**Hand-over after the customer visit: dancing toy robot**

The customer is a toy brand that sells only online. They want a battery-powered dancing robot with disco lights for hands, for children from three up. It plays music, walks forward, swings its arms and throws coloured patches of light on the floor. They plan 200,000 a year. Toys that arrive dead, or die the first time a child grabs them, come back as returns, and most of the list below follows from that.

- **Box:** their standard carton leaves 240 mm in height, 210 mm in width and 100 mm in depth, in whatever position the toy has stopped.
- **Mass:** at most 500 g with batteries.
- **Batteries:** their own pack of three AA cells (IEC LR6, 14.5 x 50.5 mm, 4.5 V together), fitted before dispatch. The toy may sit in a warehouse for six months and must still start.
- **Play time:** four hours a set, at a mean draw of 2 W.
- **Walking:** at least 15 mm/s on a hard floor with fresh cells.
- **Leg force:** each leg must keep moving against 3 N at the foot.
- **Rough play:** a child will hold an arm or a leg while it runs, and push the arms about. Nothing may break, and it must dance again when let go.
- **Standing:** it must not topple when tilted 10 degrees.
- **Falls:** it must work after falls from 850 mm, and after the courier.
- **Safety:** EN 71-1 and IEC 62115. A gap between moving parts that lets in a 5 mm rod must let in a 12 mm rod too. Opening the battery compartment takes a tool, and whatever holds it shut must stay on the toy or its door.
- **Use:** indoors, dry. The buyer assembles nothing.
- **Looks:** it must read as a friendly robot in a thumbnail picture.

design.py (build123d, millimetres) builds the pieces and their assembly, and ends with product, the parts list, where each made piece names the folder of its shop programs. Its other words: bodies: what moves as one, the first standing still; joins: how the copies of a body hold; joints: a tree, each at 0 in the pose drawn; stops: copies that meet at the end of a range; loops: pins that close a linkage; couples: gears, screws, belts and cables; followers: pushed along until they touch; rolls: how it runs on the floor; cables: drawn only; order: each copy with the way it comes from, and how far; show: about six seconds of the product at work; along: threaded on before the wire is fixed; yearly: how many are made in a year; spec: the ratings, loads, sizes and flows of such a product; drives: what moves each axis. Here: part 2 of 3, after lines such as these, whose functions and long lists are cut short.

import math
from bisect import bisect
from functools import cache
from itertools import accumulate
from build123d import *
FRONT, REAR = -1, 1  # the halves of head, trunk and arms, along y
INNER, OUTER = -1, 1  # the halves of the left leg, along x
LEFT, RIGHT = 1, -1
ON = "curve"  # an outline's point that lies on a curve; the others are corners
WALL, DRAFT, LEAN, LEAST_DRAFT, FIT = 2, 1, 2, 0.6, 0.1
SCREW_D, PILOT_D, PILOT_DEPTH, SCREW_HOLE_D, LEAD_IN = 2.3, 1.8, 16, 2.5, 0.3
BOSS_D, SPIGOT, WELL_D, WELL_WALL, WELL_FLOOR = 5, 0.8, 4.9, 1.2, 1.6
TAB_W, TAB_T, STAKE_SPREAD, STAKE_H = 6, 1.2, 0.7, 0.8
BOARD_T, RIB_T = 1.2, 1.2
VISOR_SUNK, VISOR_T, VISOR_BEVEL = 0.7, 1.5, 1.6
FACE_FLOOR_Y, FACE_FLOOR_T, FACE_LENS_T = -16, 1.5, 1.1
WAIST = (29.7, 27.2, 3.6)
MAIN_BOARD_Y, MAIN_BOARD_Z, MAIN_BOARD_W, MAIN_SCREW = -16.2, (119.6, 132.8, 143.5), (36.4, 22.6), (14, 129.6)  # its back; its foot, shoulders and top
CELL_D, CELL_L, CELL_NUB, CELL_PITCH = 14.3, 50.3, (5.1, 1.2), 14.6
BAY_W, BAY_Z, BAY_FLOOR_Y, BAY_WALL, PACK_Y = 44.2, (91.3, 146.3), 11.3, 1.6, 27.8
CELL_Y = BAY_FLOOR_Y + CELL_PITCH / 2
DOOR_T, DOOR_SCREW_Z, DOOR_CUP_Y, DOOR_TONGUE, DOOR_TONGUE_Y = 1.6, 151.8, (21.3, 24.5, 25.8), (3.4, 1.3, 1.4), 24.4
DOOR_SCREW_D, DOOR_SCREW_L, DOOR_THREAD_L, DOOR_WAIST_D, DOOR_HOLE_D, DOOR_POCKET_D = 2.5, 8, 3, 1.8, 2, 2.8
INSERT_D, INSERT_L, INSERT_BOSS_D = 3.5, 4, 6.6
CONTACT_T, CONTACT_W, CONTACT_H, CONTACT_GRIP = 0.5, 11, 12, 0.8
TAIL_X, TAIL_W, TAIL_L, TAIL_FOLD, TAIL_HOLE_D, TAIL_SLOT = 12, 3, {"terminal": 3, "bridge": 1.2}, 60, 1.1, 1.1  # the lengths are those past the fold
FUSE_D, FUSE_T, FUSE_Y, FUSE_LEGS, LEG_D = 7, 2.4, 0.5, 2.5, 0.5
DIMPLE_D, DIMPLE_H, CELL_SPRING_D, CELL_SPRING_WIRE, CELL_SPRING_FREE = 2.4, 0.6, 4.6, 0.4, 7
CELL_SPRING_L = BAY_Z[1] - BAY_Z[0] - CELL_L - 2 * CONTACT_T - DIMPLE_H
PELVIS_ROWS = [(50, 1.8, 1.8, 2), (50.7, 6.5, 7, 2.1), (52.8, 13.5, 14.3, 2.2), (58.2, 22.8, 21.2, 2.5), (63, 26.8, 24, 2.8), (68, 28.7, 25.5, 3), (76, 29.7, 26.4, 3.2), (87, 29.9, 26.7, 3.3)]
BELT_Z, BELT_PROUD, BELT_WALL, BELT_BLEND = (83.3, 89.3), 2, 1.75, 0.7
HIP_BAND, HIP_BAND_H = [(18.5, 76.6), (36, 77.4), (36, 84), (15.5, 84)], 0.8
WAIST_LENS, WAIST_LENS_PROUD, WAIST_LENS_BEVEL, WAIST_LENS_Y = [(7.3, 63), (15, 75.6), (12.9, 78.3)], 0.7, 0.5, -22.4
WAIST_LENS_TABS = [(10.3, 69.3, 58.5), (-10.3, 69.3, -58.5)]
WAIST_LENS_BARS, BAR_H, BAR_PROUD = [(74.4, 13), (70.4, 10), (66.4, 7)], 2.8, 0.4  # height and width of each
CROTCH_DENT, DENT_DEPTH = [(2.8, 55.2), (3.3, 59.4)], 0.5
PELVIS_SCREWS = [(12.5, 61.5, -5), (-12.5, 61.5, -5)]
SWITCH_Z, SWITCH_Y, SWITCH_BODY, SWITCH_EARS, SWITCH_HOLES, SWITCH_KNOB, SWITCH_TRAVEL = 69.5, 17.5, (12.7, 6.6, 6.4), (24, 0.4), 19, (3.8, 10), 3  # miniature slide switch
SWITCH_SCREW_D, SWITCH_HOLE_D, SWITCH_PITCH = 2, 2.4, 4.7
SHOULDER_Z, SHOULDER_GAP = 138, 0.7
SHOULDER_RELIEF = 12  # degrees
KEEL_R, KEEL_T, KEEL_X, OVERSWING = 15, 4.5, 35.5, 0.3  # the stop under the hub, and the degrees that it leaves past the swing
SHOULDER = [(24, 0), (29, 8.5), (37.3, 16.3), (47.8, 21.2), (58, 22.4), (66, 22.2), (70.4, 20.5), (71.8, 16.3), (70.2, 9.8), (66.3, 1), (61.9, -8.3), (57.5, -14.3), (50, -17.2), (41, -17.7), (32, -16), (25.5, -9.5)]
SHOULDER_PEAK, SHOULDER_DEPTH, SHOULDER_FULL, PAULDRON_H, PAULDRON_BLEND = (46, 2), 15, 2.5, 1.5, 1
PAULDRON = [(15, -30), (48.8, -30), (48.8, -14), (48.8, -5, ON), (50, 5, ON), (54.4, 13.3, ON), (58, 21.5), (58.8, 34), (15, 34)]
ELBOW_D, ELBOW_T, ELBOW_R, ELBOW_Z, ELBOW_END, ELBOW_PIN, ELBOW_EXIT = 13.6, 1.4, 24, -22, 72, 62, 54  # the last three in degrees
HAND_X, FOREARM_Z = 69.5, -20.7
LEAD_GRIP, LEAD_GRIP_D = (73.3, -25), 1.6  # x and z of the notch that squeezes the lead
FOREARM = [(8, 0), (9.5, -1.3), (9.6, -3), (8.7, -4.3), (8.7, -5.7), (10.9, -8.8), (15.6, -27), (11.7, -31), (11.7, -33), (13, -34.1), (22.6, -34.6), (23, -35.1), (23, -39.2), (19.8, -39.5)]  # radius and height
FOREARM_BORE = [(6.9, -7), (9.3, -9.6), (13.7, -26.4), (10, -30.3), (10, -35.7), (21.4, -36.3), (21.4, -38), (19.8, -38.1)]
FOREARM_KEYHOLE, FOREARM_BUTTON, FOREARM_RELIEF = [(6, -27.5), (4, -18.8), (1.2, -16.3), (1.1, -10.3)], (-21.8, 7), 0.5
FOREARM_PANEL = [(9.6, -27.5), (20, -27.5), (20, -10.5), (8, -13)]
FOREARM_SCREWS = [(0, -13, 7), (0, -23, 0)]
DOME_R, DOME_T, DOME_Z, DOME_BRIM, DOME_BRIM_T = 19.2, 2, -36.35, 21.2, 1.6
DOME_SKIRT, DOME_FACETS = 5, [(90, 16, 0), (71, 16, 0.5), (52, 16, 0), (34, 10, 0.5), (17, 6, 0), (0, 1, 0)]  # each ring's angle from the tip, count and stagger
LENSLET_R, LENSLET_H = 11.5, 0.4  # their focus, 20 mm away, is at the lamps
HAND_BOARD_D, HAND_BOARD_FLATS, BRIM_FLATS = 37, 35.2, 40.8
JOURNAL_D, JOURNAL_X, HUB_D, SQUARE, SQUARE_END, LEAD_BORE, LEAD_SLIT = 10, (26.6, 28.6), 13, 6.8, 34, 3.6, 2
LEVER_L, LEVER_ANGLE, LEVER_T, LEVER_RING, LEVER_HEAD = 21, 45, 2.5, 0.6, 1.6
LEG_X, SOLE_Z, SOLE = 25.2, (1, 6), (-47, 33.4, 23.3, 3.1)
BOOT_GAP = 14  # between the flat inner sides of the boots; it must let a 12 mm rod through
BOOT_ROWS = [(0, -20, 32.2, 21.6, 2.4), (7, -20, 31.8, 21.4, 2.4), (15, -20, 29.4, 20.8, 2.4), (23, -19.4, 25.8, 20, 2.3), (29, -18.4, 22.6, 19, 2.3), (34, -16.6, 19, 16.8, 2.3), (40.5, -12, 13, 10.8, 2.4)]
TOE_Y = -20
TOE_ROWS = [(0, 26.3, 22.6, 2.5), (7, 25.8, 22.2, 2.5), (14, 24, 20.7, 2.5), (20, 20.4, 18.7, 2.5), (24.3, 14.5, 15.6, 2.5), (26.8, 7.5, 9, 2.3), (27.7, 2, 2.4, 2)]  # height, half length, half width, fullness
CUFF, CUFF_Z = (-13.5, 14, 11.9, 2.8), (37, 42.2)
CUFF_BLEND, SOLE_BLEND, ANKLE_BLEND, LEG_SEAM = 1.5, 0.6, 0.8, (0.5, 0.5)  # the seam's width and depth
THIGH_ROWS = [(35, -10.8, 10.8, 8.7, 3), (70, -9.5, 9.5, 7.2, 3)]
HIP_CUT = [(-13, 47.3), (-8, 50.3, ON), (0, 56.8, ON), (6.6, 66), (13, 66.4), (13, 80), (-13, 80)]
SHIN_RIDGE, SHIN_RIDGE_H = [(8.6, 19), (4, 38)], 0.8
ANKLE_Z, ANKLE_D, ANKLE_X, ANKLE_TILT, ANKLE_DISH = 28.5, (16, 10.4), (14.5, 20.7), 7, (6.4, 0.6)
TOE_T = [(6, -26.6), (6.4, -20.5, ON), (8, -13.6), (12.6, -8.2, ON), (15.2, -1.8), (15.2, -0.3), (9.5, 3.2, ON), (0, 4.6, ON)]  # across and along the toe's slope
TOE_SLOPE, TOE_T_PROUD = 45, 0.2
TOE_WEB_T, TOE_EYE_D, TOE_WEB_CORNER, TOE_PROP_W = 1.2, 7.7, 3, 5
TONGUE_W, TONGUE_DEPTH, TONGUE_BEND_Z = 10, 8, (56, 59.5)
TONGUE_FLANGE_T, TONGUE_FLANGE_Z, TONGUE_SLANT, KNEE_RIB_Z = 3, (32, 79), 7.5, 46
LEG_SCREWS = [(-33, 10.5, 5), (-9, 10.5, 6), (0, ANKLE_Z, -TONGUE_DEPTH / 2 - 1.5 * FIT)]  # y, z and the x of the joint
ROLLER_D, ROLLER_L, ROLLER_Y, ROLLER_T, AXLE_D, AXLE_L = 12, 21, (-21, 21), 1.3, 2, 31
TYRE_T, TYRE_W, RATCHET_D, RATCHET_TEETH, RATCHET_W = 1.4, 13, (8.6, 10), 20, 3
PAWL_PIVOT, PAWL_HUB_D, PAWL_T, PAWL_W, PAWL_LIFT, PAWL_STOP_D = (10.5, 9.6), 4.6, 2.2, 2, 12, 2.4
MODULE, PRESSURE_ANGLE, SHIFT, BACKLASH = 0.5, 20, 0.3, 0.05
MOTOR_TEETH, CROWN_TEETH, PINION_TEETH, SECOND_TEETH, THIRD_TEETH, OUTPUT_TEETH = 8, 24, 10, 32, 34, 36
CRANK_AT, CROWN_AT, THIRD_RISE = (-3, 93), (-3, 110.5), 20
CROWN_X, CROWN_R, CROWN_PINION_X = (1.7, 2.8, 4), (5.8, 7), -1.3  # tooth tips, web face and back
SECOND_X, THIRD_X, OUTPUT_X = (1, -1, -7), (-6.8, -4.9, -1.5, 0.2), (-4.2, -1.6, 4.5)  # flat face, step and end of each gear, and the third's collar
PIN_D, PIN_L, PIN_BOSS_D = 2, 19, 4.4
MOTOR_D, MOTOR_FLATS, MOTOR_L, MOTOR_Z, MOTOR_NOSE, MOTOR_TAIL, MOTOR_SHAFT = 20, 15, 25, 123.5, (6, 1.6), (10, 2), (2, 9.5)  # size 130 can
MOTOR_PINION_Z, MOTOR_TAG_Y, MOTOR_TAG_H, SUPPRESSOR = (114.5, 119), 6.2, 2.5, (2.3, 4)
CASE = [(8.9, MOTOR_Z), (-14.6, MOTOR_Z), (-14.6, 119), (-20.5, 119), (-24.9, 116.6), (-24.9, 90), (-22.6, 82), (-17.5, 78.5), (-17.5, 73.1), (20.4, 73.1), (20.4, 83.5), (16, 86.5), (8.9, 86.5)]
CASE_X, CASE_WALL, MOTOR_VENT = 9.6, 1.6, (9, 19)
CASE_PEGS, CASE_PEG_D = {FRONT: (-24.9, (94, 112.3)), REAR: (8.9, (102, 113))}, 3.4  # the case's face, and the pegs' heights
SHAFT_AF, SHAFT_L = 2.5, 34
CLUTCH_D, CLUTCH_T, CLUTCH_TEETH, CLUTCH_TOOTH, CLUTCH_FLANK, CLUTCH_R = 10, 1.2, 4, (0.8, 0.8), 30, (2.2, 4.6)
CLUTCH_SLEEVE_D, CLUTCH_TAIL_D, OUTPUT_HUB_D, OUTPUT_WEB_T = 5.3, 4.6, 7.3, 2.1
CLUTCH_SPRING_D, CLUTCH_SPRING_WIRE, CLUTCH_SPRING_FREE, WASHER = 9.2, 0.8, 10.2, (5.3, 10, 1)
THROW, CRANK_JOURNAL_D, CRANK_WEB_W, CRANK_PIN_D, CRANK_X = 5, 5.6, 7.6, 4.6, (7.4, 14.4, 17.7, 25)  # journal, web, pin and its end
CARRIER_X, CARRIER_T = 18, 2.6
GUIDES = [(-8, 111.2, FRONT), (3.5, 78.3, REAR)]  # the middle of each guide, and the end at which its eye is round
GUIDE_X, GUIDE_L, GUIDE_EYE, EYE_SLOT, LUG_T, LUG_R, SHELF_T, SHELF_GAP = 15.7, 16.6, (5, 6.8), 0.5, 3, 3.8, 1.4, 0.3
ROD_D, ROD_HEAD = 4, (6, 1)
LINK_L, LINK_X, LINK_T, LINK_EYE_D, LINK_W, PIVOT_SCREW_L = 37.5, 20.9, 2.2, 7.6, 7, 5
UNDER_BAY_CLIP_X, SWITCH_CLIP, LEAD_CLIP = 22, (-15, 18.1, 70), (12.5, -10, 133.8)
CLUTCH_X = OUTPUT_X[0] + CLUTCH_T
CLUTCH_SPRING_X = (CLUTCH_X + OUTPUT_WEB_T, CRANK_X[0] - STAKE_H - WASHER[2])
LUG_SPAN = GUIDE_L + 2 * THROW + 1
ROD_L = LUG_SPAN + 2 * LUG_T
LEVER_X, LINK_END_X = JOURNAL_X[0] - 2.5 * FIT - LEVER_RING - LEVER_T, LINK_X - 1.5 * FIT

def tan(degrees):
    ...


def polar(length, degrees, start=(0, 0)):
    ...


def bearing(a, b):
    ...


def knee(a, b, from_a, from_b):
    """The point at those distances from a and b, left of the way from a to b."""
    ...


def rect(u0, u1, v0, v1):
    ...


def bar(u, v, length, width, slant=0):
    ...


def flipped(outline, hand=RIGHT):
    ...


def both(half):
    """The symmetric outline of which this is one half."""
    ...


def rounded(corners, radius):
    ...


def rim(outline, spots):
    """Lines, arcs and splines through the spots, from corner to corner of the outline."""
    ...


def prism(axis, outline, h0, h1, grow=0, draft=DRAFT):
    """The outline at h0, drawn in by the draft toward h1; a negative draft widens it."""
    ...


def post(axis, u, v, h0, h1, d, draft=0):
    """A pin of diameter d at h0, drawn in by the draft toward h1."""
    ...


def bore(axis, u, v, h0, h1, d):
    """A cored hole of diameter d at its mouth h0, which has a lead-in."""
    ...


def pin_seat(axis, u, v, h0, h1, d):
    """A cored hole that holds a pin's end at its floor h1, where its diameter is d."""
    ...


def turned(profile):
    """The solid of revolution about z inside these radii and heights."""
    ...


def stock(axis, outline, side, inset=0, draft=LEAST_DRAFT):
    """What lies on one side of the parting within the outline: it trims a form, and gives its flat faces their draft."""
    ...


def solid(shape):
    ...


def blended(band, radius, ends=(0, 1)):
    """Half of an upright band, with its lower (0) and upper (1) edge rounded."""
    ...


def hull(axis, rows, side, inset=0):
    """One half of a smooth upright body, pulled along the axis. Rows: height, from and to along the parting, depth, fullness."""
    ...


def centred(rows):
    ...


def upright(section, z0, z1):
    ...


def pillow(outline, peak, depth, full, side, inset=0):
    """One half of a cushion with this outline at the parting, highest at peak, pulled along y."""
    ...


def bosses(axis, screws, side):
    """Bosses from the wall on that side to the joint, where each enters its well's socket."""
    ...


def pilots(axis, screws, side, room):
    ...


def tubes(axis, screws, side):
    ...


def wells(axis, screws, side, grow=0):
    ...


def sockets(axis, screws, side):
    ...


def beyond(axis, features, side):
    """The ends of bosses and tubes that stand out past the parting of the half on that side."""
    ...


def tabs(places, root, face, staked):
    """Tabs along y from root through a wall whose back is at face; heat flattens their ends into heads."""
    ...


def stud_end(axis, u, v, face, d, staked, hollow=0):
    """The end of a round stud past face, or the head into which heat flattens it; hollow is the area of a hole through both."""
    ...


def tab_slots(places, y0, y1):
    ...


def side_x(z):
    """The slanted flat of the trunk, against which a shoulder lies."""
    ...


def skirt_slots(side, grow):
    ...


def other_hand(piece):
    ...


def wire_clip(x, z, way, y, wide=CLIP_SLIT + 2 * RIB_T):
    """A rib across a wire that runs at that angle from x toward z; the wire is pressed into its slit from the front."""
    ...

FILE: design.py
def make_battery_door():
    """Two tongues hook in below. Above, the waist of its screw runs in the floor of a cup: undone, the thread withdraws into the pocket under that floor and stays there."""
    foot, under, floor = DOOR_CUP_Y
    wide, thick, long = DOOR_TONGUE
    low, inside, cup = BAY_Z[0] + FIT, PACK_Y - DOOR_T, WELL_D + 2 * WELL_WALL
    with BuildPart() as door:
        with BuildSketch(Plane.XZ.offset(-PACK_Y)):
            Polygon(*rect(-BAY_W / 2, BAY_W / 2, low, BAY_Z[1] + BAY_WALL), align=None)
            with Locations((0, DOOR_SCREW_Z - 3)):
                SlotCenterToCenter(6, cup + 0.4, rotation=90)
        extrude(amount=DOOR_T)
        add([post("Y", 0, DOOR_SCREW_Z, inside, under, cup, DRAFT), post("Y", 0, DOOR_SCREW_Z, under, foot, DOOR_POCKET_D + 2 * WELL_WALL, DRAFT)])
        add([post("Y", 0, DOOR_SCREW_Z, floor, PACK_Y, WELL_D, -DRAFT), post("Y", 0, DOOR_SCREW_Z, under, floor, DOOR_HOLE_D), post("Y", 0, DOOR_SCREW_Z, under, foot, DOOR_POCKET_D, -LEAST_DRAFT)], mode=Mode.SUBTRACT)
        for x in (CELL_PITCH / 2, -CELL_PITCH / 2):
            with BuildSketch(Plane.YZ.offset(x)):
                Polygon((inside, low), (inside, low + thick), (DOOR_TONGUE_Y, low + thick), (DOOR_TONGUE_Y, low - long), (DOOR_TONGUE_Y + thick - LEAD_IN, low - long),
                        (DOOR_TONGUE_Y + thick, low - long + LEAD_IN), (DOOR_TONGUE_Y + thick, low), align=None)
            extrude(amount=wide / 2, both=True)
        add([prism("Y", bar(0, BAY_Z[1] - 6 - 2.5 * k, 14, 1), PACK_Y - 0.2, PACK_Y + 0.5, draft=15) for k in range(3)])  # thumb grip
    return door.part


def make_door_screw():
    """Its thread is screwed through the door once, and from then on keeps it there."""
    waist, r = DOOR_THREAD_L - DOOR_SCREW_L, DOOR_SCREW_D / 2
    with BuildPart() as screw:
        add(turned([(r - LEAD_IN, -DOOR_SCREW_L), (r, LEAD_IN - DOOR_SCREW_L), (r, waist), (DOOR_WAIST_D / 2, waist), (DOOR_WAIST_D / 2, 0), (1.8 * r, 0), (1.8 * r, 1), (1.2 * r, 1.7)]))
        with Locations((0, 0, 1.7)), PolarLocations(0, 2, angular_range=180):
            Box(DOOR_SCREW_D, 0.5, 1.6, mode=Mode.SUBTRACT)
    return screw.part


def make_door_insert():
    with BuildPart() as insert:
        Cylinder(INSERT_D / 2, INSERT_L, align=(Align.CENTER, Align.CENTER, Align.MAX))
        Hole(DOOR_SCREW_D / 2)
    return insert.part


def tail_of(wide):
    """Where a plate's tail lies across it, and how long it is past the fold."""
    return (CELL_PITCH - TAIL_X, TAIL_L["terminal"]) if wide == CONTACT_W else (TAIL_X - CELL_PITCH / 2, TAIL_L["bridge"])


def tail_spot(along, folded=True):
    """The y and z of a tail's middle so far past its fold, which begins behind the bay's floor and has an inner radius of one thickness."""
    radius = 1.5 * CONTACT_T
    if folded:
        return polar(along, 180 + TAIL_FOLD, polar(radius, 90 + TAIL_FOLD, (-BAY_WALL, -CONTACT_T)))
    return -BAY_WALL - math.radians(TAIL_FOLD) * radius - along, CONTACT_T / 2


def contact_outline(wide, tip=None):
    """A plate stands on the bay's floor at y = 0, with its edges in grooves and its tail through the floor."""
    edge, (x, long) = wide / 2 - 1.5 * FIT, tail_of(wide)
    tip = tip or tail_spot(long, folded=False)[0]
    return both([(edge, 0), (edge, CONTACT_H - 0.5), (edge - 0.5, CONTACT_H)]) + [(x - TAIL_W / 2, 0), (x - TAIL_W / 2, tip), (x + TAIL_W / 2, tip), (x + TAIL_W / 2, 0)]


def dimples(wide):
    """One on the axis of each cell: it meets the shortest plus nub between the ribs, or centres a spring."""
    return [(x, CELL_Y - BAY_FLOOR_Y) for x in ([0] if wide == CONTACT_W else [-CELL_PITCH / 2, CELL_PITCH / 2])]


def contact(wide, folded):
    """Once the plate is in, its tail is folded over behind the bay's floor and locks it. A terminal's tail has a solder hole."""
    x, long = tail_of(wide)
    with BuildPart() as plate:
        with BuildSketch():
            Polygon(*contact_outline(wide, -BAY_WALL if folded else None), align=None)
        extrude(amount=CONTACT_T)
        if folded:
            add(Solid.revolve(plate.faces().sort_by(Axis.Y)[0], TAIL_FOLD, Axis((0, -BAY_WALL, -CONTACT_T), (1, 0, 0))))
            add(prism("X", bar(*tail_spot(long / 2), long, CONTACT_T, TAIL_FOLD), x - TAIL_W / 2, x + TAIL_W / 2, draft=0))
        if wide == CONTACT_W:
            with Locations(Pos(x, *tail_spot(long / 2, folded)) * Rot(TAIL_FOLD * folded, 0, 0)):
                Cylinder(TAIL_HOLE_D / 2, 2 * CONTACT_T, mode=Mode.SUBTRACT)
        for z, mode in ((CONTACT_T, Mode.ADD), (0, Mode.SUBTRACT)):
            add([post("Z", x, y, z, z + DIMPLE_H, DIMPLE_D + 2 * DIMPLE_H, 45) for x, y in dimples(wide)], mode=mode)
    return plate.part


def make_cell_terminal(folded=True):
    return contact(CONTACT_W, folded)


def make_cell_bridge(folded=True):
    return contact(CONTACT_W + CELL_PITCH, folded)


def make_fuse():
    """Its long leg, on the y axis, is soldered in the plus terminal's tail; the short one takes the red wire."""
    with BuildPart() as fuse:
        add(post("X", FUSE_Y, FUSE_LEGS / 2, -FUSE_T / 2, FUSE_T / 2, FUSE_D))
        fillet(fuse.edges().filter_by(GeomType.CIRCLE), FUSE_T / 3)
        add([post("Y", 0, 0, FUSE_Y, TAIL_HOLE[0] + 0.6, LEG_D), post("Y", 0, FUSE_LEGS, FUSE_Y, FUSE_Y + FUSE_D / 2 + 2, LEG_D)])
    return fuse.part


def sleeve(outer, inner, length):
    with BuildPart() as tube:
        with BuildSketch():
            Circle(outer / 2)
            Circle(inner / 2, mode=Mode.SUBTRACT)
        extrude(amount=length)
    return tube.part


def make_cell_spring():
    return sleeve(CELL_SPRING_D, CELL_SPRING_D - 2 * CELL_SPRING_WIRE, CELL_SPRING_L)


def make_cell():
    with BuildPart() as cell:
        Cylinder(CELL_D / 2, CELL_L - CELL_NUB[1], align=(Align.CENTER, Align.CENTER, Align.MIN))
        chamfer(cell.edges().filter_by(GeomType.CIRCLE), 0.4)
        Cylinder(CELL_NUB[0] / 2, CELL_L, align=(Align.CENTER, Align.CENTER, Align.MIN))
    return cell.part


def main_screws():
    return [(way * MAIN_SCREW[0], MAIN_SCREW[1], MAIN_BOARD_Y) for way in (1, -1)]


def main_board_outline():
    """Its origin lies between its two screws; the leads of the hands pass over its shoulders."""
    low, shoulder, top = (z - MAIN_SCREW[1] for z in MAIN_BOARD_Z)
    wide, narrow = (w / 2 for w in MAIN_BOARD_W)
    return both([(wide, low), (wide, shoulder), (narrow, shoulder), (narrow, top)])


def make_main_board():
    with BuildPart() as board:
        with BuildSketch() as blank:
            Polygon(*main_board_outline(), align=None)
            fillet(blank.vertices(), 1)
            with GridLocations(2 * MAIN_SCREW[0], 0, 2, 1):
                Circle(SCREW_HOLE_D / 2, mode=Mode.SUBTRACT)
        extrude(amount=BOARD_T)
    return board.part


# ---------------------------------------------------------------- Pelvis
@cache
def hips(side, inset=0):
    return hull("Y", centred(PELVIS_ROWS), side, inset)


def waist_lens_seat(grow=0):
    return prism("Y", both(WAIST_LENS), WAIST_LENS_Y + grow, -32, grow + FIT, -DRAFT)


@cache
def pelvis_form(side, inset=0):
    belt = hull("Y", centred(upright(WAIST, 80, 95)), side, inset * BELT_WALL / WALL - BELT_PROUD) & stock("Y", rect(-40, 40, BELT_Z[0], BELT_Z[1] + 2 * inset), side, inset)
    form = (hips(side, inset) & stock("Y", rect(-40, 40, 40, BELT_Z[0] + 1 + 2 * inset), side, inset)) + blended(belt, 0 if inset else BELT_BLEND)
    return solid(form - waist_lens_seat(inset * FACE_FLOOR_T / WALL)) if side == FRONT else form


def hip_bands(side):
    return (hips(side, -HIP_BAND_H) & Compound([prism("Y", flipped(HIP_BAND, hand), 0, side * 32, draft=LEAST_DRAFT) for hand in (LEFT, RIGHT)])).solids()


def tongue_line(depth=0):
    """The inner face of the left carrier, from its guides down into the leg, or a line so far outside it."""
    top, upper, lower, end = (CARRIER_X, 120), (CARRIER_X, TONGUE_BEND_Z[1]), (LEG_X - TONGUE_DEPTH / 2, TONGUE_BEND_Z[0]), (LEG_X - TONGUE_DEPTH / 2, 20)
    rise = depth * tan((bearing(upper, lower) + 90) / 2)
    return [(x + depth, z + rise) for x, z in (top, upper, lower, end)]


def hip_slots(side):
    """Their rims back the tongues when a foot is pushed sideways."""
    _, upper, lower, _ = tongue_line(TONGUE_DEPTH / 2)
    outline = bar(*polar(3, bearing(lower, upper), lower), 9, TONGUE_DEPTH + 8 * FIT, bearing(upper, lower))
    return [prism("Y", flipped(outline, hand), -side, side * (TONGUE_W / 2 + THROW + 0.6)) for hand in (LEFT, RIGHT)]


def make_pelvis_front():
    room, posts = pelvis_form(FRONT, WALL), bosses("Y", PELVIS_SCREWS, FRONT)
    with BuildPart() as pelvis:
        add([pelvis_form(FRONT), *hip_bands(FRONT)])
        add(prism("Y", both(CROTCH_DENT), -12, -30, draft=-DRAFT) - hips(FRONT, DENT_DEPTH), mode=Mode.SUBTRACT)
        add(room.cut(*posts, *skirt_slots(FRONT, 0)), mode=Mode.SUBTRACT)
        add([*hip_slots(FRONT), *pilots("Y", PELVIS_SCREWS, FRONT, room), *tab_slots(WAIST_LENS_TABS, WAIST_LENS_Y - 0.5, WAIST_LENS_Y + 2)], mode=Mode.SUBTRACT)
    return pelvis.part


def switch_screws():
    return [(way * SWITCH_HOLES / 2, SWITCH_Z, SWITCH_Y) for way in (1, -1)]


def make_pelvis_rear():
    room, posts = pelvis_form(REAR, WALL), tubes("Y", PELVIS_SCREWS, REAR)
    stands = [post("Y", x, z, y, 35, BOSS_D - 0.4, -DRAFT) for x, z, y in switch_screws()]
    clip = wire_clip(SWITCH_CLIP[0], SWITCH_CLIP[2], 90, SWITCH_CLIP[1])
    with BuildPart() as pelvis:
        add([pelvis_form(REAR), *hip_bands(REAR)])
        add(room.cut(*posts, *stands, clip, *skirt_slots(REAR, 0)), mode=Mode.SUBTRACT)
        add(beyond("Y", posts, REAR))
        add([*hip_slots(REAR), *wells("Y", PELVIS_SCREWS, REAR), *sockets("Y", PELVIS_SCREWS, REAR)], mode=Mode.SUBTRACT)
        add([bore("Y", x, z, y, y + 6.3, 0.8 * SWITCH_SCREW_D) for x, z, y in switch_screws()], mode=Mode.SUBTRACT)
        add(prism("Y", bar(0, SWITCH_Z, SWITCH_KNOB[0] + SWITCH_TRAVEL, SWITCH_KNOB[0]), SWITCH_Y + 2, 30, 5 * FIT, 0), mode=Mode.SUBTRACT)
    return pelvis.part


def make_waist_lens(staked=True):
    bars = [prism("Y", rounded(bar(0, z, wide, BAR_H), 1.2), WAIST_LENS_Y - 1, -32) for z, wide in WAIST_LENS_BARS]
    with BuildPart() as lens:
        add(hips(FRONT, -WAIST_LENS_PROUD) & prism("Y", both(WAIST_LENS), WAIST_LENS_Y, -32))
        chamfer(lens.faces().filter_by(GeomType.BSPLINE).sort_by(SortBy.AREA)[-1].edges(), WAIST_LENS_BEVEL)
        add((hips(FRONT, -WAIST_LENS_PROUD - BAR_PROUD) & Compound(bars)).solids())
        add(hips(FRONT, VISOR_T - WAIST_LENS_PROUD) & prism("Y", both(WAIST_LENS), WAIST_LENS_Y + 0.5, -32, -VISOR_T), mode=Mode.SUBTRACT)
        add(tabs(WAIST_LENS_TABS, WAIST_LENS_Y - 1, WAIST_LENS_Y + FACE_FLOOR_T, staked))
    return lens.part


def make_switch():
    """The frame's face is at z = 0, the knob stands above it."""
    long, wide, deep = SWITCH_BODY
    with BuildPart() as switch:
        Box(long, wide, deep, align=(Align.CENTER, Align.CENTER, Align.MAX))
        Box(SWITCH_EARS[0], wide, SWITCH_EARS[1], align=(Align.CENTER, Align.CENTER, Align.MAX))
        with GridLocations(SWITCH_PITCH, 0, 3, 1):
            Box(0.8, 2, deep + 3, align=(Align.CENTER, Align.CENTER, Align.MAX))
        with GridLocations(SWITCH_HOLES, 0, 2, 1):
            Hole(SWITCH_HOLE_D / 2)
        Box(SWITCH_KNOB[0] + SWITCH_TRAVEL, SWITCH_KNOB[0] + FIT, 3, align=(Align.CENTER, Align.CENTER, Align.MAX), mode=Mode.SUBTRACT)
    return switch.part


def make_switch_knob():
    with BuildPart() as knob:
        with Locations((0, 0, -3)):
            Box(SWITCH_KNOB[0], SWITCH_KNOB[0], SWITCH_KNOB[1] + 3, align=(Align.CENTER, Align.CENTER, Align.MIN))
    return knob.part


# ---------------------------------------------------------------- Arms
def elbow_spot(degrees, radius=ELBOW_R):
    return polar(radius, degrees, (HAND_X - ELBOW_R, ELBOW_Z))


def elbow_bend(d, degrees):
    disc = Face(Wire.make_circle(d / 2, Plane((HAND_X, 0, ELBOW_Z))))
    return Solid.revolve(disc, degrees, Axis((HAND_X - ELBOW_R, 0, ELBOW_Z), (0, -1, 0)))


def shoulder_screws():
    """One boss pins the elbow; the other closes the top of the shell."""
    return [(*elbow_spot(ELBOW_PIN), ELBOW_D / 2 + 2 * FIT), (SHOULDER_PEAK[0], 13, 0)]


@cache
def pauldron(inset):
    """The front half of the plate that stands proud on a shoulder, with its edge rounded."""
    plate = solid(pillow(SHOULDER, SHOULDER_PEAK, SHOULDER_DEPTH, SHOULDER_FULL, FRONT, inset - PAULDRON_H) & prism("Y", PAULDRON, 2, -22, -inset))
    edge = [e for e in plate.faces().sort_by(SortBy.AREA)[-1].edges() if (e @ 0.5).Y < 0 and e.bounding_box().min.X > SHOULDER_PEAK[0]]
    return plate if inset else plate.fillet(PAULDRON_BLEND, edge)


@cache
def shoulder_form(side, inset=0):
    """The rear half falls away from the trunk's slanted side, since it sinks as the arm swings forward."""
    limit = stock("Y", [(side_x(SHOULDER_Z + z) + SHOULDER_GAP, z) for z in (45, -45)] + [(95, -45), (95, 45)], side, inset, DRAFT if side == FRONT else SHOULDER_RELIEF)
    lobe = pillow(SHOULDER, SHOULDER_PEAK, SHOULDER_DEPTH, SHOULDER_FULL, side, inset) & prism("Y", rect(44, 80, -30, 30), -side * 2, side * 22, draft=0)
    plate = pauldron(inset) if side == FRONT else pauldron(inset).mirror(Plane.XZ)
    return solid((plate + lobe) & limit)


def shoulder_hub(side):
    return post("X", 0, 0, 25, 45, HUB_D) & stock("Y", rect(JOURNAL_X[1] + 2.5 * FIT, SQUARE_END + 6, -10, 10), side, draft=DRAFT)


def shoulder_notches():
    """The square that drives the arm, the bore in which the lever's head lies, and the way out for the elbow."""
    square = prism("X", bar(0, 0, SQUARE, SQUARE, LEVER_ANGLE), JOURNAL_X[1] - 1, SQUARE_END + 1, FIT / 2, 0)
    head = turned([(SQUARE / 2, SQUARE_END - FIT), (JOURNAL_D / 2 + 2 * FIT, SQUARE_END), (JOURNAL_D / 2 + 2 * FIT, SQUARE_END + 8)]).rotate(Axis.Y, 90)
    return [square, head, elbow_bend(ELBOW_D + 3 * FIT, ELBOW_EXIT)]


def keel():
    """It reaches into the trunk's side and takes a forced arm's load past lever, link and crank."""
    root = [(side_x(SHOULDER_Z + z) + SHOULDER_GAP + WALL / 2, z) for z in (-KEEL_R, -HUB_D / 2 + 1)]
    return prism("Y", [(JOURNAL_X[1] + 3, -HUB_D / 2 + 1), (KEEL_X, -KEEL_R), *root], 0, -KEEL_T)


@cache
def make_shoulder_left_front():
    room, posts = shoulder_form(FRONT, WALL), bosses("Y", shoulder_screws(), FRONT)
    with BuildPart() as shoulder:
        add([shoulder_form(FRONT), shoulder_hub(FRONT), keel()])
        add(room.cut(*posts), mode=Mode.SUBTRACT)
        add(beyond("Y", posts, FRONT))
        add([*shoulder_notches(), *pilots("Y", shoulder_screws(), FRONT, room)], mode=Mode.SUBTRACT)
    return shoulder.part


@cache
def make_shoulder_left_rear():
    with BuildPart() as shoulder:
        add([shoulder_form(REAR), shoulder_hub(REAR)])
        add(shoulder_form(REAR, WALL).cut(*tubes("Y", shoulder_screws(), REAR)), mode=Mode.SUBTRACT)
        add([*shoulder_notches(), *wells("Y", shoulder_screws(), REAR), *sockets("Y", shoulder_screws(), REAR)], mode=Mode.SUBTRACT)
    return shoulder.part


def make_shoulder_right_front():
    return other_hand(make_shoulder_left_front())


def make_shoulder_right_rear():
    return other_hand(make_shoulder_left_rear())


def elbow_tube(inset=0):
    d = ELBOW_D - 2 * inset
    return elbow_bend(d, ELBOW_END + 6).fuse(post("Z", HAND_X, 0, ELBOW_Z, FOREARM_Z + FOREARM_SCREWS[0][1] - 7, d))


def elbow_half(side):
    """A boss of the shoulder and one of the forearm pass through the tube and key it; a notched rib clamps the lamp's lead."""
    pin_z = FOREARM_Z + FOREARM_SCREWS[0][1]
    ends = [elbow_spot(ELBOW_END, 10), (elbow_spot(ELBOW_END, 10)[0], pin_z - 4.5), (90, pin_z - 4.5), (90, 20), elbow_spot(ELBOW_END, 40)]
    with BuildPart() as elbow:
        add(elbow_tube() & stock("Y", ends, side, draft=DRAFT))
        add(elbow_tube(ELBOW_T) - prism("Y", bar(HAND_X, LEAD_GRIP[1], ELBOW_D, RIB_T), -side, side * ELBOW_D, draft=-DRAFT), mode=Mode.SUBTRACT)
        add(post("Z", LEAD_GRIP[0], 0, LEAD_GRIP[1] - RIB_T, LEAD_GRIP[1] + RIB_T, LEAD_GRIP_D), mode=Mode.SUBTRACT)
        add([post("Y", x, z, -10, 10, BOSS_D + 4 * FIT) for x, z in (elbow_spot(ELBOW_PIN), (HAND_X, pin_z))], mode=Mode.SUBTRACT)
    return elbow.part


def make_elbow_half_a():
    return elbow_half(FRONT)


def make_elbow_half_b():
    return elbow_half(REAR)


def forearm_room():
    """The groove for the dome's brim has two flats."""
    room = turned([(FOREARM_BORE[0][0], 1), *FOREARM_BORE, (FOREARM_BORE[-1][0], FOREARM[-1][1] - 1)])
    return room & prism("Z", bar(0, 0, 60, BRIM_FLATS), -50, 10, FIT, 0)


def forearm_skin(side):
    """The cuff with its wrist flange and its sunk panels."""
    cone = [(r - FOREARM_RELIEF, z) for r, z in FOREARM[4:8]]
    outlines = [FOREARM_PANEL, flipped(FOREARM_PANEL)] + [both(FOREARM_KEYHOLE)] * (side == FRONT)
    sunk = Compound([prism("Y", o, -side, side * 18, draft=-DRAFT) for o in outlines]).cut(turned(cone), post("Y", 0, FOREARM_BUTTON[0], 0, -18, FOREARM_BUTTON[1], DRAFT))
    return solid((turned(FOREARM) & stock("Y", rect(-30, 30, FOREARM[-1][1] - 1, 0), side, draft=DRAFT)) - sunk)


def make_forearm_front():
    posts = bosses("Y", FOREARM_SCREWS, FRONT)
    with BuildPart() as forearm:
        add(forearm_skin(FRONT))
        add(forearm_room().cut(*posts), mode=Mode.SUBTRACT)
        add(beyond("Y", posts, FRONT))
        add(pilots("Y", FOREARM_SCREWS, FRONT, forearm_room()), mode=Mode.SUBTRACT)
    return forearm.part


def make_forearm_rear():
    with BuildPart() as forearm:
        add(forearm_skin(REAR))
        add(forearm_room().cut(*tubes("Y", FOREARM_SCREWS, REAR)), mode=Mode.SUBTRACT)
        add([*wells("Y", FOREARM_SCREWS, REAR), *sockets("Y", FOREARM_SCREWS, REAR)], mode=Mode.SUBTRACT)
    return forearm.part


def flatted(d, flats):
    with BuildSketch(mode=Mode.PRIVATE) as disc:
        Circle(d / 2)
        Rectangle(d + 1, flats, mode=Mode.INTERSECT)
    return disc.sketch


def make_dome():
    """The brim's top is at z = 0. A lenslet behind each facet of the bowl throws a patch of light; the lamp board lies in the rebate."""
    centre, bowl, lenslets = Vector(0, 0, -DOME_SKIRT), DOME_R - DOME_T, []
    gem = post("Z", 0, 0, -DOME_BRIM_T, -DOME_SKIRT - DOME_R - 1, 2 * FOREARM_BORE[-1][0] - FIT, DRAFT)
    for down, count, stagger in DOME_FACETS:
        for k in range(count):
            across, up = polar(1, min(down, 90 - 2 * LEAN) - 90)
            way = Vector(*polar(across, 360 * (k + stagger) / count), up)
            gem = gem.split(Plane(centre + way * DOME_R, z_dir=way), Keep.BOTTOM)
            if down < 90:
                lenslets.append(Solid.make_sphere(LENSLET_R, Plane(centre + way * (bowl - LENSLET_H + LENSLET_R), x_dir=way, z_dir=Vector(*polar(1, 360 * (k + stagger) / count + 90)))))
    with BuildPart() as dome:
        add(gem)
        extrude(flatted(2 * DOME_BRIM, BRIM_FLATS), -DOME_BRIM_T)
        extrude(flatted(HAND_BOARD_D + 2 * FIT, HAND_BOARD_FLATS + 2 * FIT), -BOARD_T, mode=Mode.SUBTRACT)
        with BuildSketch(Plane.XZ):
            with BuildLine():
                Polyline((0, -DOME_SKIRT - bowl), (0, 0), (bowl + FIT, 0), (bowl, -DOME_SKIRT))
                RadiusArc((bowl, -DOME_SKIRT), (0, -DOME_SKIRT - bowl), bowl)
            make_face()
        hollow = revolve(axis=Axis.Z, mode=Mode.PRIVATE)
        for lenslet in lenslets:
            hollow -= lenslet
        add(hollow, mode=Mode.SUBTRACT)
    return dome.part


def make_hand_board():
    with BuildPart() as board:
        extrude(flatted(HAND_BOARD_D, HAND_BOARD_FLATS), BOARD_T)
    return board.part


def lever_slit():
    return prism("Z", rect(-HUB_D / 2 - 1, 0, -LEAD_SLIT / 2, LEAD_SLIT / 2), SQUARE_END + FIT + LEVER_HEAD, LEVER_X - 1, draft=-LEAST_DRAFT)


def make_arm_lever():
    """z runs out along the shoulder axis from the robot's middle, and the lever points along x. Its hub stands proud of the blade and takes the pull on the arm;
    the hand's lead, which has a plug at one end and its board at the other, is laid in through the slit."""
    face, neck, head = LEVER_X + LEVER_T, JOURNAL_X[1] + FIT, SQUARE_END + FIT
    blade = [(x, way * y) for way in (1, -1) for x, y in ((0, HUB_D / 2 - 1.2), (LEVER_L, CRANK_PIN_D / 2 + 0.6))[::way]]
    with BuildPart() as lever:
        add([post("Z", 0, 0, LEVER_X, face + LEVER_RING, HUB_D, DRAFT), post("Z", LEVER_L, 0, LEVER_X, face, CRANK_PIN_D + 2, DRAFT), prism("Z", blade, LEVER_X, face)])
        add(post("Z", LEVER_L, 0, LEVER_X, LINK_END_X, CRANK_PIN_D))
        chamfer(lever.edges().group_by(Axis.Z)[0], LEAD_IN)
        add([post("Z", 0, 0, neck, LEVER_X, JOURNAL_D - FIT / 2, -DRAFT), prism("Z", bar(0, 0, SQUARE, SQUARE), neck, head, draft=0), post("Z", 0, 0, head, head + LEVER_HEAD, JOURNAL_D, 2 * DRAFT)])
        add([post("Z", 0, 0, head + LEVER_HEAD, LEVER_X, LEAD_BORE, -DRAFT), post("Z", 0, 0, LEVER_X, neck - 1.6, JOURNAL_D - 3.6, DRAFT), bore("Z", LEVER_L, 0, LINK_END_X, face, PILOT_D)], mode=Mode.SUBTRACT)
        add(lever_slit(), mode=Mode.SUBTRACT)
    return lever.part


def make_arm_link():
    """A washer-head screw keeps it on the lever. Its other eye is hooked over the long crank pin, and a rib of the flank keeps it there."""
    with BuildPart() as link:
        with BuildSketch():
            with Locations((LINK_L / 2, 0)):
                Rectangle(LINK_L, LINK_W)
            with Locations((0, 0), (LINK_L, 0)):
                Circle(LINK_EYE_D / 2)
                Circle(CRANK_PIN_D / 2 + FIT, mode=Mode.SUBTRACT)
        extrude(amount=LINK_T)
    return link.part


# ---------------------------------------------------------------- Legs
TOE_FRAME = Rot(90 - TOE_SLOPE, 0, 0)  # z stands square on the toe's slope


def hip_cut():
    """The thigh is open at the top, where it slants clear of the pelvis."""
    return prism("Y", HIP_CUT, -20, 20, draft=0)


def ankle_plane():
    return Plane((ANKLE_X[0], 0, ANKLE_Z - 0.7), z_dir=(1, 0, tan(ANKLE_TILT)))

@cache
def boot(inset=0):
    """The outer half of toe, ankle, cuff and thigh."""
    floor = stock("X", rect(-60, 40, SOLE_Z[0], 90), OUTER, inset)
    toe = hull("X", [(z, TOE_Y - long, TOE_Y + long, wide, full) for z, long, wide, full in TOE_ROWS], OUTER, inset) & floor
    cuff = hull("X", upright(CUFF, 30, 50), OUTER, inset) & stock("X", rect(-20, 20, CUFF_Z[0] - inset, CUFF_Z[1]), OUTER, inset, DRAFT)
    disc = Solid.make_cone(ANKLE_D[0] / 2 - inset, ANKLE_D[1] / 2 - inset / 2, ANKLE_X[1] - ANKLE_X[0] - inset, ankle_plane())
    if inset < WALL / 2:
        cuff, disc = blended(cuff, CUFF_BLEND - inset, [1]), disc.fillet(ANKLE_BLEND, disc.edges().filter_by(GeomType.CIRCLE).sort_by(Axis.X)[-1:])
    return solid((hull("X", BOOT_ROWS, OUTER, inset) & floor).fuse(toe, cuff, disc, hull("X", THIGH_ROWS, OUTER, inset) & floor))


@cache
def boot_skin(inset=0):
    sole = hull("X", upright(SOLE, 0, 8), OUTER, inset) & stock("X", rect(-60, 40, *SOLE_Z), OUTER, inset)
    ridge = hull("X", BOOT_ROWS, OUTER, inset - SHIN_RIDGE_H) & prism("Y", [(-inset, SHIN_RIDGE[0][1]), *SHIN_RIDGE, (-inset, SHIN_RIDGE[1][1] + 0.2)], -5, -30, draft=0)
    return solid(boot(inset).fuse(blended(sole, 0 if inset else SOLE_BLEND), ridge))


@cache
def grooved_skin():
    """Each half has a rebate at its rim, and the two make the seam."""
    wide, deep = LEG_SEAM
    return solid(boot_skin() - (prism("X", rect(-60, 40, -5, 68), -FIT, wide / 2, draft=0) - boot_skin(deep)))


@cache
def leg_form(side, inset=0):
    form = boot(inset) if inset else grooved_skin()
    if side == OUTER:
        return form
    return solid(form.mirror(Plane.YZ) & prism("X", rect(-60, 40, -5, 90), 3, BOOT_GAP / 2 - LEG_X + inset, draft=0))  # cut flat toward the other boot


def toe_window(grow=0):
    return prism("Z", both(TOE_T), 28.5, 47, grow + 0.1, LEAST_DRAFT).moved(TOE_FRAME) & prism("Z", rect(-30, 30, -60, 0), SOLE_Z[1] - 1.5, 45, draft=0)


def axle_places():
    return [(y, ROLLER_D / 2) for y in ROLLER_Y] + [PAWL_PIVOT]


def leg_notches(side):
    """The notch that grips the carrier's tongue, and the openings for the rollers."""
    tongue = prism("X", bar(0, KNEE_RIB_Z, TONGUE_W + FIT / 2, 4), -side, side * (TONGUE_DEPTH / 2 + FIT), draft=LEAST_DRAFT)
    rollers = [prism("X", bar(y, SOLE_Z[0] + 1, ROLLER_D, 3.4), -side, side * (ROLLER_L / 2 + 3 * FIT)) for y in ROLLER_Y]
    return [tongue, *rollers]


def knee_rib(side):
    return prism("X", bar(0, KNEE_RIB_Z, 26, RIB_T), -side, side * 12, draft=-LEAST_DRAFT)


def axle_bosses(side):
    """Each stands on a rib from the sole, and keeps its roller or pawl in the middle."""
    face = side * (ROLLER_L / 2 + 3 * FIT)
    return [s for y, z in axle_places() for s in (post("X", y, z, face, side * 30, PIN_BOSS_D, -LEAST_DRAFT), prism("X", rect(y - 0.8, y + 0.8, SOLE_Z[0], z), face + side * 0.3, side * 30, draft=-LEAST_DRAFT))]


def pawl_stop(side):
    """A post over the pawl, which keeps it from falling over when the toy is turned upside down."""
    back = ROLLER_D / 2 + RATCHET_D[1] / 2 + 0.3 + PAWL_T - PAWL_PIVOT[1]
    y, z = polar(back + PAWL_STOP_D / 2, PAWL_LIFT + 90, polar(9, PAWL_LIFT, PAWL_PIVOT))
    return post("X", y, z, side * (ROLLER_L / 2 - PAWL_W - 1), side * 30, PAWL_STOP_D - FIT / 2, -LEAST_DRAFT)


def axle_holes(side):
    return [pin_seat("X", y, z, side * (ROLLER_L / 2 + 3 * FIT), side * (AXLE_L / 2 + 2 * FIT), AXLE_D + FIT / 2) for y, z in axle_places()]


@cache
def make_leg_left_outer():
    room, posts = leg_form(OUTER, WALL), bosses("X", LEG_SCREWS, OUTER)
    stop = prism("X", bar(0, ANKLE_Z, RIB_T, 8.4), CARRIER_T - TONGUE_DEPTH / 2 + 1.5 * FIT, 30, draft=-LEAST_DRAFT)
    face = ANKLE_X[1] - ANKLE_X[0]
    dish = post("Z", 0, 0, face, face - ANKLE_DISH[1], ANKLE_DISH[0], 45).moved(ankle_plane().location)
    with BuildPart() as leg:
        add(leg_form(OUTER))
        add([hip_cut(), toe_window(FIT).cut(*posts), dish], mode=Mode.SUBTRACT)
        add(room.cut(*posts, stop, knee_rib(OUTER), pawl_stop(OUTER), *axle_bosses(OUTER)), mode=Mode.SUBTRACT)
        add(beyond("X", [*posts, stop], OUTER))
        add([*leg_notches(OUTER), *axle_holes(OUTER), *pilots("X", LEG_SCREWS, OUTER, room)], mode=Mode.SUBTRACT)
    return leg.part


@cache
def make_leg_left_inner():
    posts = tubes("X", LEG_SCREWS, INNER)
    with BuildPart() as leg:
        add(leg_form(INNER))
        add([hip_cut(), toe_window(FIT).cut(*posts)], mode=Mode.SUBTRACT)
        add(leg_form(INNER, WALL).cut(*posts, knee_rib(INNER), pawl_stop(INNER), *axle_bosses(INNER)), mode=Mode.SUBTRACT)
        add(beyond("X", posts, INNER))
        add([*leg_notches(INNER), *axle_holes(INNER), *wells("X", LEG_SCREWS, INNER), *sockets("X", LEG_SCREWS, INNER)], mode=Mode.SUBTRACT)
    return leg.part


def make_leg_right_outer():
    return other_hand(make_leg_left_outer())


def make_leg_right_inner():
    return other_hand(make_leg_left_inner())


@cache
def toe_cap(inset):
    """The front of the toe in one piece, in the frame of its slope."""
    return hull("Y", centred([(z, wide, long, full) for z, long, wide, full in TOE_ROWS]), FRONT, inset).moved(TOE_FRAME.inverse() * Pos(0, TOE_Y, 0))


def toe_eye(screw=0):
    eye = (TOE_FRAME.inverse() * Pos(0, *LEG_SCREWS[screw][:2])).position
    return eye.Y, eye.Z


def make_toe_insert():
    """Its web hangs on the well of the toe screw, clear of the roller. A prop stands on the next well and takes a push on the instep."""
    (along, high), (seat_along, seat_high) = toe_eye(), toe_eye(1)
    web = prism("Z", bar(0, along, TOE_WEB_T, TOE_EYE_D + 3), high - TOE_EYE_D / 2 - 1.5, 47, draft=-LEAST_DRAFT)
    web = web.chamfer(TOE_WEB_CORNER, None, web.edges().group_by(Axis.Z)[0].filter_by(Axis.X))
    foot, prop = (prism("Z", bar(0, seat_along, TOE_WEB_T, TOE_PROP_W), seat_high + TOE_EYE_D / 2, top, draft=-LEAST_DRAFT) for top in (high, 47))
    with BuildPart() as insert:
        add(toe_cap(-TOE_T_PROUD) & prism("Z", both(TOE_T), 28.5, 47, 0.1, LEAST_DRAFT))
        add(toe_cap(WALL - TOE_T_PROUD), mode=Mode.SUBTRACT)
        add([web & toe_cap(WALL / 2), prop & toe_cap(WALL / 2), foot])
        add(post("X", along, high, -2, 2, TOE_EYE_D), mode=Mode.SUBTRACT)
    return insert.part


def running_bore():
    """Cored from both ends, and closest to the axle in the middle."""
    return [post("Z", 0, 0, 0, way * ROLLER_L, AXLE_D + 1.5 * FIT, -LEAST_DRAFT) for way in (1, -1)]


def tyre_seat(grow=0):
    """A slight cone with two ribs that key the tyre."""
    seat = ROLLER_D / 2 - TYRE_T
    ribs = [prism("Z", bar(way * seat, 0, 1.2, 1.4), TYRE_W / 2, -TYRE_W / 2, draft=LEAST_DRAFT) for way in (1, -1)]
    return [post("Z", 0, 0, TYRE_W / 2, -TYRE_W / 2, 2 * (seat + grow), LEAST_DRAFT), *ribs]


def make_front_roller():
    """A hub and a tread on a middle web."""
    half, radius = ROLLER_L / 2, ROLLER_D / 2
    with BuildPart() as roller:
        add(turned([(radius - 0.15, -half + 1), (radius, 0), (radius - 0.15, half - 1)]))
        for way in (1, -1):
            add(post("Z", 0, 0, way * ROLLER_T / 2, way * half, ROLLER_D - 2 * ROLLER_T - 0.4, -LEAST_DRAFT), mode=Mode.SUBTRACT)
            add(post("Z", 0, 0, way * ROLLER_T / 2, way * half, PIN_BOSS_D + 0.4, DRAFT))
        add(running_bore(), mode=Mode.SUBTRACT)
    return roller.part


def make_ratchet_roller():
    """The tyre lies against a flange and is keyed by two ribs. The teeth's steep sides face against forward rolling."""
    half, seat = ROLLER_L / 2, ROLLER_D / 2 - TYRE_T
    root, tip = (d / 2 for d in RATCHET_D)
    with BuildPart() as roller:
        with BuildSketch(Plane.XY.offset(half - RATCHET_W)):
            Polygon(*[p for k in range(RATCHET_TEETH) for a in [90 + 360 * k / RATCHET_TEETH] for p in (polar(root, a), polar(tip, a), polar(tip, a + 4))], align=None)
        extrude(amount=RATCHET_W)
        add([post("Z", 0, 0, TYRE_W / 2, half - RATCHET_W, RATCHET_D[1] + 0.6), *tyre_seat()])
        add(post("Z", 0, 0, TYRE_W / 2 - 1, -TYRE_W / 2, 2 * seat - 2.6, -LEAST_DRAFT), mode=Mode.SUBTRACT)
        add(post("Z", 0, 0, TYRE_W / 2, -half, PIN_BOSS_D + 0.2, LEAST_DRAFT))
        add(running_bore(), mode=Mode.SUBTRACT)
    return roller.part


def make_tyre():
    with BuildPart() as tyre:
        Cylinder(ROLLER_D / 2, TYRE_W)
        add(tyre_seat(-FIT), mode=Mode.SUBTRACT)
    return tyre.part


def make_pawl():
    """Its own weight drops the hook behind a tooth on top of the ratchet; x points to the heel."""
    half, reach_x, axle = ROLLER_L / 2, ROLLER_Y[1] - PAWL_PIVOT[0], ROLLER_D / 2 - PAWL_PIVOT[1]
    root, tip = (axle + d / 2 for d in RATCHET_D)
    with BuildPart() as pawl:
        with BuildSketch(Plane.XY.offset(half - PAWL_W)):
            Polygon((0, 0), (4, tip + 0.3), (reach_x + FIT, tip + 0.3), (reach_x + FIT, root + 0.1), (reach_x + 0.45, root + 0.2), (reach_x + 2.6, tip + 0.6), (reach_x + 2.6, tip + 0.3 + PAWL_T), (3, tip + 0.3 + PAWL_T), (0, PAWL_HUB_D / 2 - 0.3), align=None)
        extrude(amount=PAWL_W)
        add(post("Z", 0, 0, half, -half, PAWL_HUB_D + 0.3, LEAST_DRAFT))
        add(running_bore(), mode=Mode.SUBTRACT)
    return pawl.part


def wire_pin(d, length):
    with BuildPart() as pin:
        Cylinder(d / 2, length, align=(Align.CENTER, Align.CENTER, Align.MIN))
        chamfer(pin.edges().filter_by(GeomType.CIRCLE), LEAD_IN)
    return pin.part


def make_axle():
    return wire_pin(AXLE_D, AXLE_L)


# ---------------------------------------------------------------- Drive. A gear's z is the robot's x, and its first tooth lies on its own x
def spacing(wheel_teeth):
    return MODULE * (PINION_TEETH + wheel_teeth) / 2


THIRD_AT = polar(spacing(OUTPUT_TEETH), 180 - THIRD_RISE, CRANK_AT)
SECOND_AT = knee(THIRD_AT, CROWN_AT, spacing(THIRD_TEETH), spacing(SECOND_TEETH))


def tooth_angle(teeth, shift, radius):
    """Half the angle that an involute tooth spans at that radius."""
    pitch, angle = MODULE * teeth / 2, math.radians(PRESSURE_ANGLE)
    there = math.acos(min(pitch * math.cos(angle) / radius, 1))
    thick = MODULE * (math.pi / 2 + 2 * shift * math.tan(angle)) - BACKLASH
    return math.degrees(thick / 2 / pitch + math.tan(angle) - angle - math.tan(there) + there)


def toothed(teeth, shift):
    pitch = MODULE * teeth / 2
    root, tip = pitch + MODULE * (shift - 1.25), pitch + MODULE * (shift + (0.9 if shift > 0 else 1.1))
    start = max(root, pitch * math.cos(math.radians(PRESSURE_ANGLE)))
    flank = [(root, tooth_angle(teeth, shift, root))] * (start > root) + [(r, tooth_angle(teeth, shift, r), *on) for r, on in ((start, ()), ((start + tip) / 2, (ON,)), (tip, ()))]
    outline = [(*polar(r, 360 * k / teeth + way * a), *on) for k in range(teeth) for way in (-1, 1) for r, a, *on in flank[::-way]]
    return Face(Wire(rim(outline, [Vector(*p[:2]) for p in outline])))


def teeth_between(teeth, shift, z0, z1):
    return Solid.extrude(toothed(teeth, shift).moved(Pos(0, 0, z0)), (0, 0, z1 - z0))


def make_motor_pinion():
    with BuildPart() as pinion:
        add(teeth_between(MOTOR_TEETH, SHIFT, 0, MOTOR_PINION_Z[1] - MOTOR_PINION_Z[0]))
        Hole(MOTOR_SHAFT[0] / 2 - FIT / 4)
    return pinion.part


def crown_section(radius):
    """A face gear's tooth is a rack tooth whose pressure angle grows with the radius."""
    rolling = radius * MOTOR_TEETH / CROWN_TEETH
    slope = math.tan(math.acos(MODULE * MOTOR_TEETH / 2 * math.cos(math.radians(PRESSURE_ANGLE)) / rolling))
    pitch = 2 * math.pi * radius / CROWN_TEETH
    half = pitch / 2 - rolling * math.radians(tooth_angle(MOTOR_TEETH, SHIFT, rolling)) - BACKLASH
    widths = [(min(half + (z - rolling) * slope, 0.42 * pitch), z) for z in (CROWN_X[0], CROWN_X[1])]
    return Wire.make_polygon([(radius, y, z) for y, z in both(widths)])


def make_crown_gear():
    with BuildPart() as gear:
        add([post("Z", 0, 0, CROWN_X[1], CROWN_X[2], 2 * CROWN_R[1] + 0.4), teeth_between(PINION_TEETH, SHIFT, CROWN_PINION_X, CROWN_X[1])])
        with PolarLocations(0, CROWN_TEETH):
            add(Solid.make_loft([crown_section(r) for r in CROWN_R], ruled=True))
        Hole(PIN_D / 2 + FIT / 2)
    return gear.part


def cluster(teeth, faces):
    with BuildPart() as gear:
        add([teeth_between(teeth, -SHIFT, faces[0], faces[1]), teeth_between(PINION_TEETH, SHIFT, faces[1], faces[2])])
        Hole(PIN_D / 2 + FIT / 2)
    return gear.part


def make_second_gear():
    return cluster(SECOND_TEETH, SECOND_X)


def make_third_gear():
    """Its collar keeps the gearbox's boss back from where the output gear goes when the clutch slips."""
    with BuildPart() as gear:
        add([cluster(THIRD_TEETH, THIRD_X), post("Z", 0, 0, *THIRD_X[2:], PIN_BOSS_D - 0.6)])
        Hole(PIN_D / 2 + FIT / 2)
    return gear.part


def clutch_tooth(grow):
    """A ridge on the clutch's disc; its flanks lean CLUTCH_FLANK from the axis."""
    wide, high = CLUTCH_TOOTH
    section = both([(wide / 2 + (high + 0.3) * tan(CLUTCH_FLANK), CLUTCH_X - 0.3), (wide / 2, CLUTCH_X + high)])
    return prism("X", section, CLUTCH_R[0] - 4 * grow, CLUTCH_R[1] + 4 * grow, grow, 0)


def make_output_gear():
    """It turns and slides on the clutch's sleeve. The spring holds its notches on the clutch's teeth, and overload lifts it off them."""
    face, step, end = OUTPUT_X
    with BuildPart() as gear:
        add([teeth_between(OUTPUT_TEETH, -SHIFT, face, step), post("Z", 0, 0, step, CLUTCH_SPRING_X[0], CLUTCH_D + 1.6), post("Z", 0, 0, step, end, OUTPUT_HUB_D, LEAST_DRAFT)])
        add([post("Z", 0, 0, face, CLUTCH_X, CLUTCH_D + 4 * FIT), post("Z", 0, 0, CLUTCH_X, end, CLUTCH_SLEEVE_D + 1.5 * FIT, LEAST_DRAFT)], mode=Mode.SUBTRACT)
        with PolarLocations(0, CLUTCH_TEETH):
            add(clutch_tooth(0.03), mode=Mode.SUBTRACT)
    return gear.part


def shaft_seat(z0, z1):
    """A hexagon hole that grips the crank shaft, with a lead-in at z0."""
    corners = [polar((SHAFT_AF - FIT / 2) / 2 / math.cos(math.pi / 6), a) for a in range(0, 360, 60)]
    return prism("Z", corners, z0, z1, draft=0).fuse(post("Z", 0, 0, z0, z0 + 2 * LEAD_IN, SHAFT_AF + 2 * LEAD_IN, 45))


def make_clutch(staked=True):
    """Keyed to the shaft. Its sleeve is staked over the washer, so that the spring's force stays within it; the cranks are pressed home against its ends."""
    neck = CRANK_X[0] - STAKE_H
    neck_d = CLUTCH_SLEEVE_D - 2 * (neck - CLUTCH_X) * tan(LEAST_DRAFT)
    with BuildPart() as clutch:
        add([post("Z", 0, 0, OUTPUT_X[0], CLUTCH_X, CLUTCH_D), post("Z", 0, 0, OUTPUT_X[0], -CRANK_X[0], CLUTCH_TAIL_D, DRAFT), post("Z", 0, 0, CLUTCH_X, neck, CLUTCH_SLEEVE_D, LEAST_DRAFT)])
        add(stud_end("Z", 0, 0, neck, neck_d, staked, SHAFT_AF**2 * math.cos(math.pi / 6)))
        with PolarLocations(0, CLUTCH_TEETH):
            add(clutch_tooth(0))
        add(shaft_seat(-CRANK_X[0], SHAFT_L / 2), mode=Mode.SUBTRACT)
    return clutch.part


def make_clutch_spring():
    return sleeve(CLUTCH_SPRING_D, CLUTCH_SPRING_D - 2 * CLUTCH_SPRING_WIRE, CLUTCH_SPRING_X[1] - CLUTCH_SPRING_X[0])


def make_washer():
    return sleeve(WASHER[1], WASHER[0], WASHER[2])


def make_crank_shaft():
    with BuildPart() as shaft:
        with BuildSketch():
            RegularPolygon(SHAFT_AF / 2, 6, major_radius=False)
        extrude(amount=SHAFT_L / 2, both=True)
    return shaft.part


def make_crank():
    """z runs out along the shaft from the robot's middle; the cored pin lies on x."""
    journal, web, pin, end = CRANK_X
    with BuildPart() as crank:
        with BuildSketch(Plane.XY.offset(web)):
            with Locations((THROW / 2, 0)):
                SlotCenterToCenter(THROW, CRANK_WEB_W)
        extrude(amount=pin - web)
        add([post("Z", 0, 0, web, journal, CRANK_JOURNAL_D, LEAST_DRAFT), post("Z", THROW, 0, pin, end, CRANK_PIN_D)])
        chamfer([max(crank.edges().group_by(Axis.Z)[k], key=lambda e: e.length) for k in (0, -1)], LEAD_IN)
        add([shaft_seat(journal, pin), post("Z", THROW, 0, end, pin, PILOT_D, DRAFT)], mode=Mode.SUBTRACT)
    return crank.part


def make_gear_pin():
    return wire_pin(PIN_D, PIN_L)


def make_guide_rod():
    """Knurled under its head, which is at z = 0."""
    with BuildPart() as rod:
        add([post("Z", 0, 0, 0, ROD_HEAD[1], ROD_HEAD[0]), post("Z", 0, 0, 0, -ROD_L, ROD_D)])
        chamfer([rod.edges().filter_by(GeomType.CIRCLE).sort_by(Axis.Z)[k] for k in (0, -1)], LEAD_IN)
    return rod.part


def can(side, grow, z0, z1):
    """One half of the motor's outline."""
    return post("Z", 0, CROWN_AT[0], z0 - 1, z1 + 1, MOTOR_D + 2 * grow) & prism("X", rect(-20, 15, z0, z1), 0, side * (MOTOR_FLATS / 2 + grow), draft=LEAST_DRAFT)


def case_form(side, inset=0):
    chamber = prism("X", CASE, 0, side * (CASE_X - inset), -inset, LEAST_DRAFT)
    return chamber.fuse(can(side, CASE_WALL + FIT - inset, MOTOR_Z - 1 + inset * (1 - FIT) / CASE_WALL, MOTOR_Z + MOTOR_L + CASE_WALL + FIT - inset))


def case_notches():
    """Seats for the motor's nose, the opening over its terminals, the vents beside its can, and the holes for the trunk's pegs."""
    motor = [post("Z", 0, CROWN_AT[0], MOTOR_Z - 3, MOTOR_Z + 1, MOTOR_NOSE[0] + FIT), post("Z", 0, CROWN_AT[0], MOTOR_Z + MOTOR_L - 1, MOTOR_Z + MOTOR_L + 3, MOTOR_FLATS)]
    vents = [prism("X", rounded(bar(CROWN_AT[0], MOTOR_Z + MOTOR_L / 2, *MOTOR_VENT), 2), side * (MOTOR_FLATS / 2 - 1), side * CASE_X, draft=3) for side in (LEFT, RIGHT)]
    return motor + vents + [post("Y", 0, z, face + way, face - way * (CASE_WALL + 0.3), CASE_PEG_D + FIT) for way, (face, heights) in CASE_PEGS.items() for z in heights]


def lug_holes(side, way, grow=0):
    """The rods' holes in the front or rear lugs; their knurls grip in the front ones."""
    return [post("Y", side * GUIDE_X, z, y + way * (LUG_SPAN / 2 - FIT), y + way * (LUG_SPAN / 2 + LUG_T + grow), ROD_D + way * FIT / 3) for y, z, _ in GUIDES]


def guide_frame(side, y, z):
    """Two lugs for a rod, and two shelves that brace them and catch the carrier's eyes when the toy is dropped or a foot is forced."""
    inside, edge, tip = GUIDE_EYE[1] + 2 * SHELF_GAP, CARRIER_X - SHELF_GAP, GUIDE_X + LUG_R
    high, root = inside + 2 * SHELF_T, side * (CASE_X - 0.5)
    nose = [(side * x, z + way * h) for way in (1, -1) for x, h in ((CASE_X - 1, high), (edge, high / 2), (tip, ROD_D / 2))[::way]]
    frame = prism("X", bar(y, z, ROD_L, high), root, side * tip, draft=LEAST_DRAFT) & prism("Y", nose, y - ROD_L, y + ROD_L, draft=0)
    return frame.cut(prism("X", bar(y, z, LUG_SPAN, inside), root, side * (tip + 1), draft=-LEAST_DRAFT), prism("X", bar(y, z, LUG_SPAN + 2 * FIT, 2 * high), side * edge, side * (tip + 1), draft=-DRAFT))
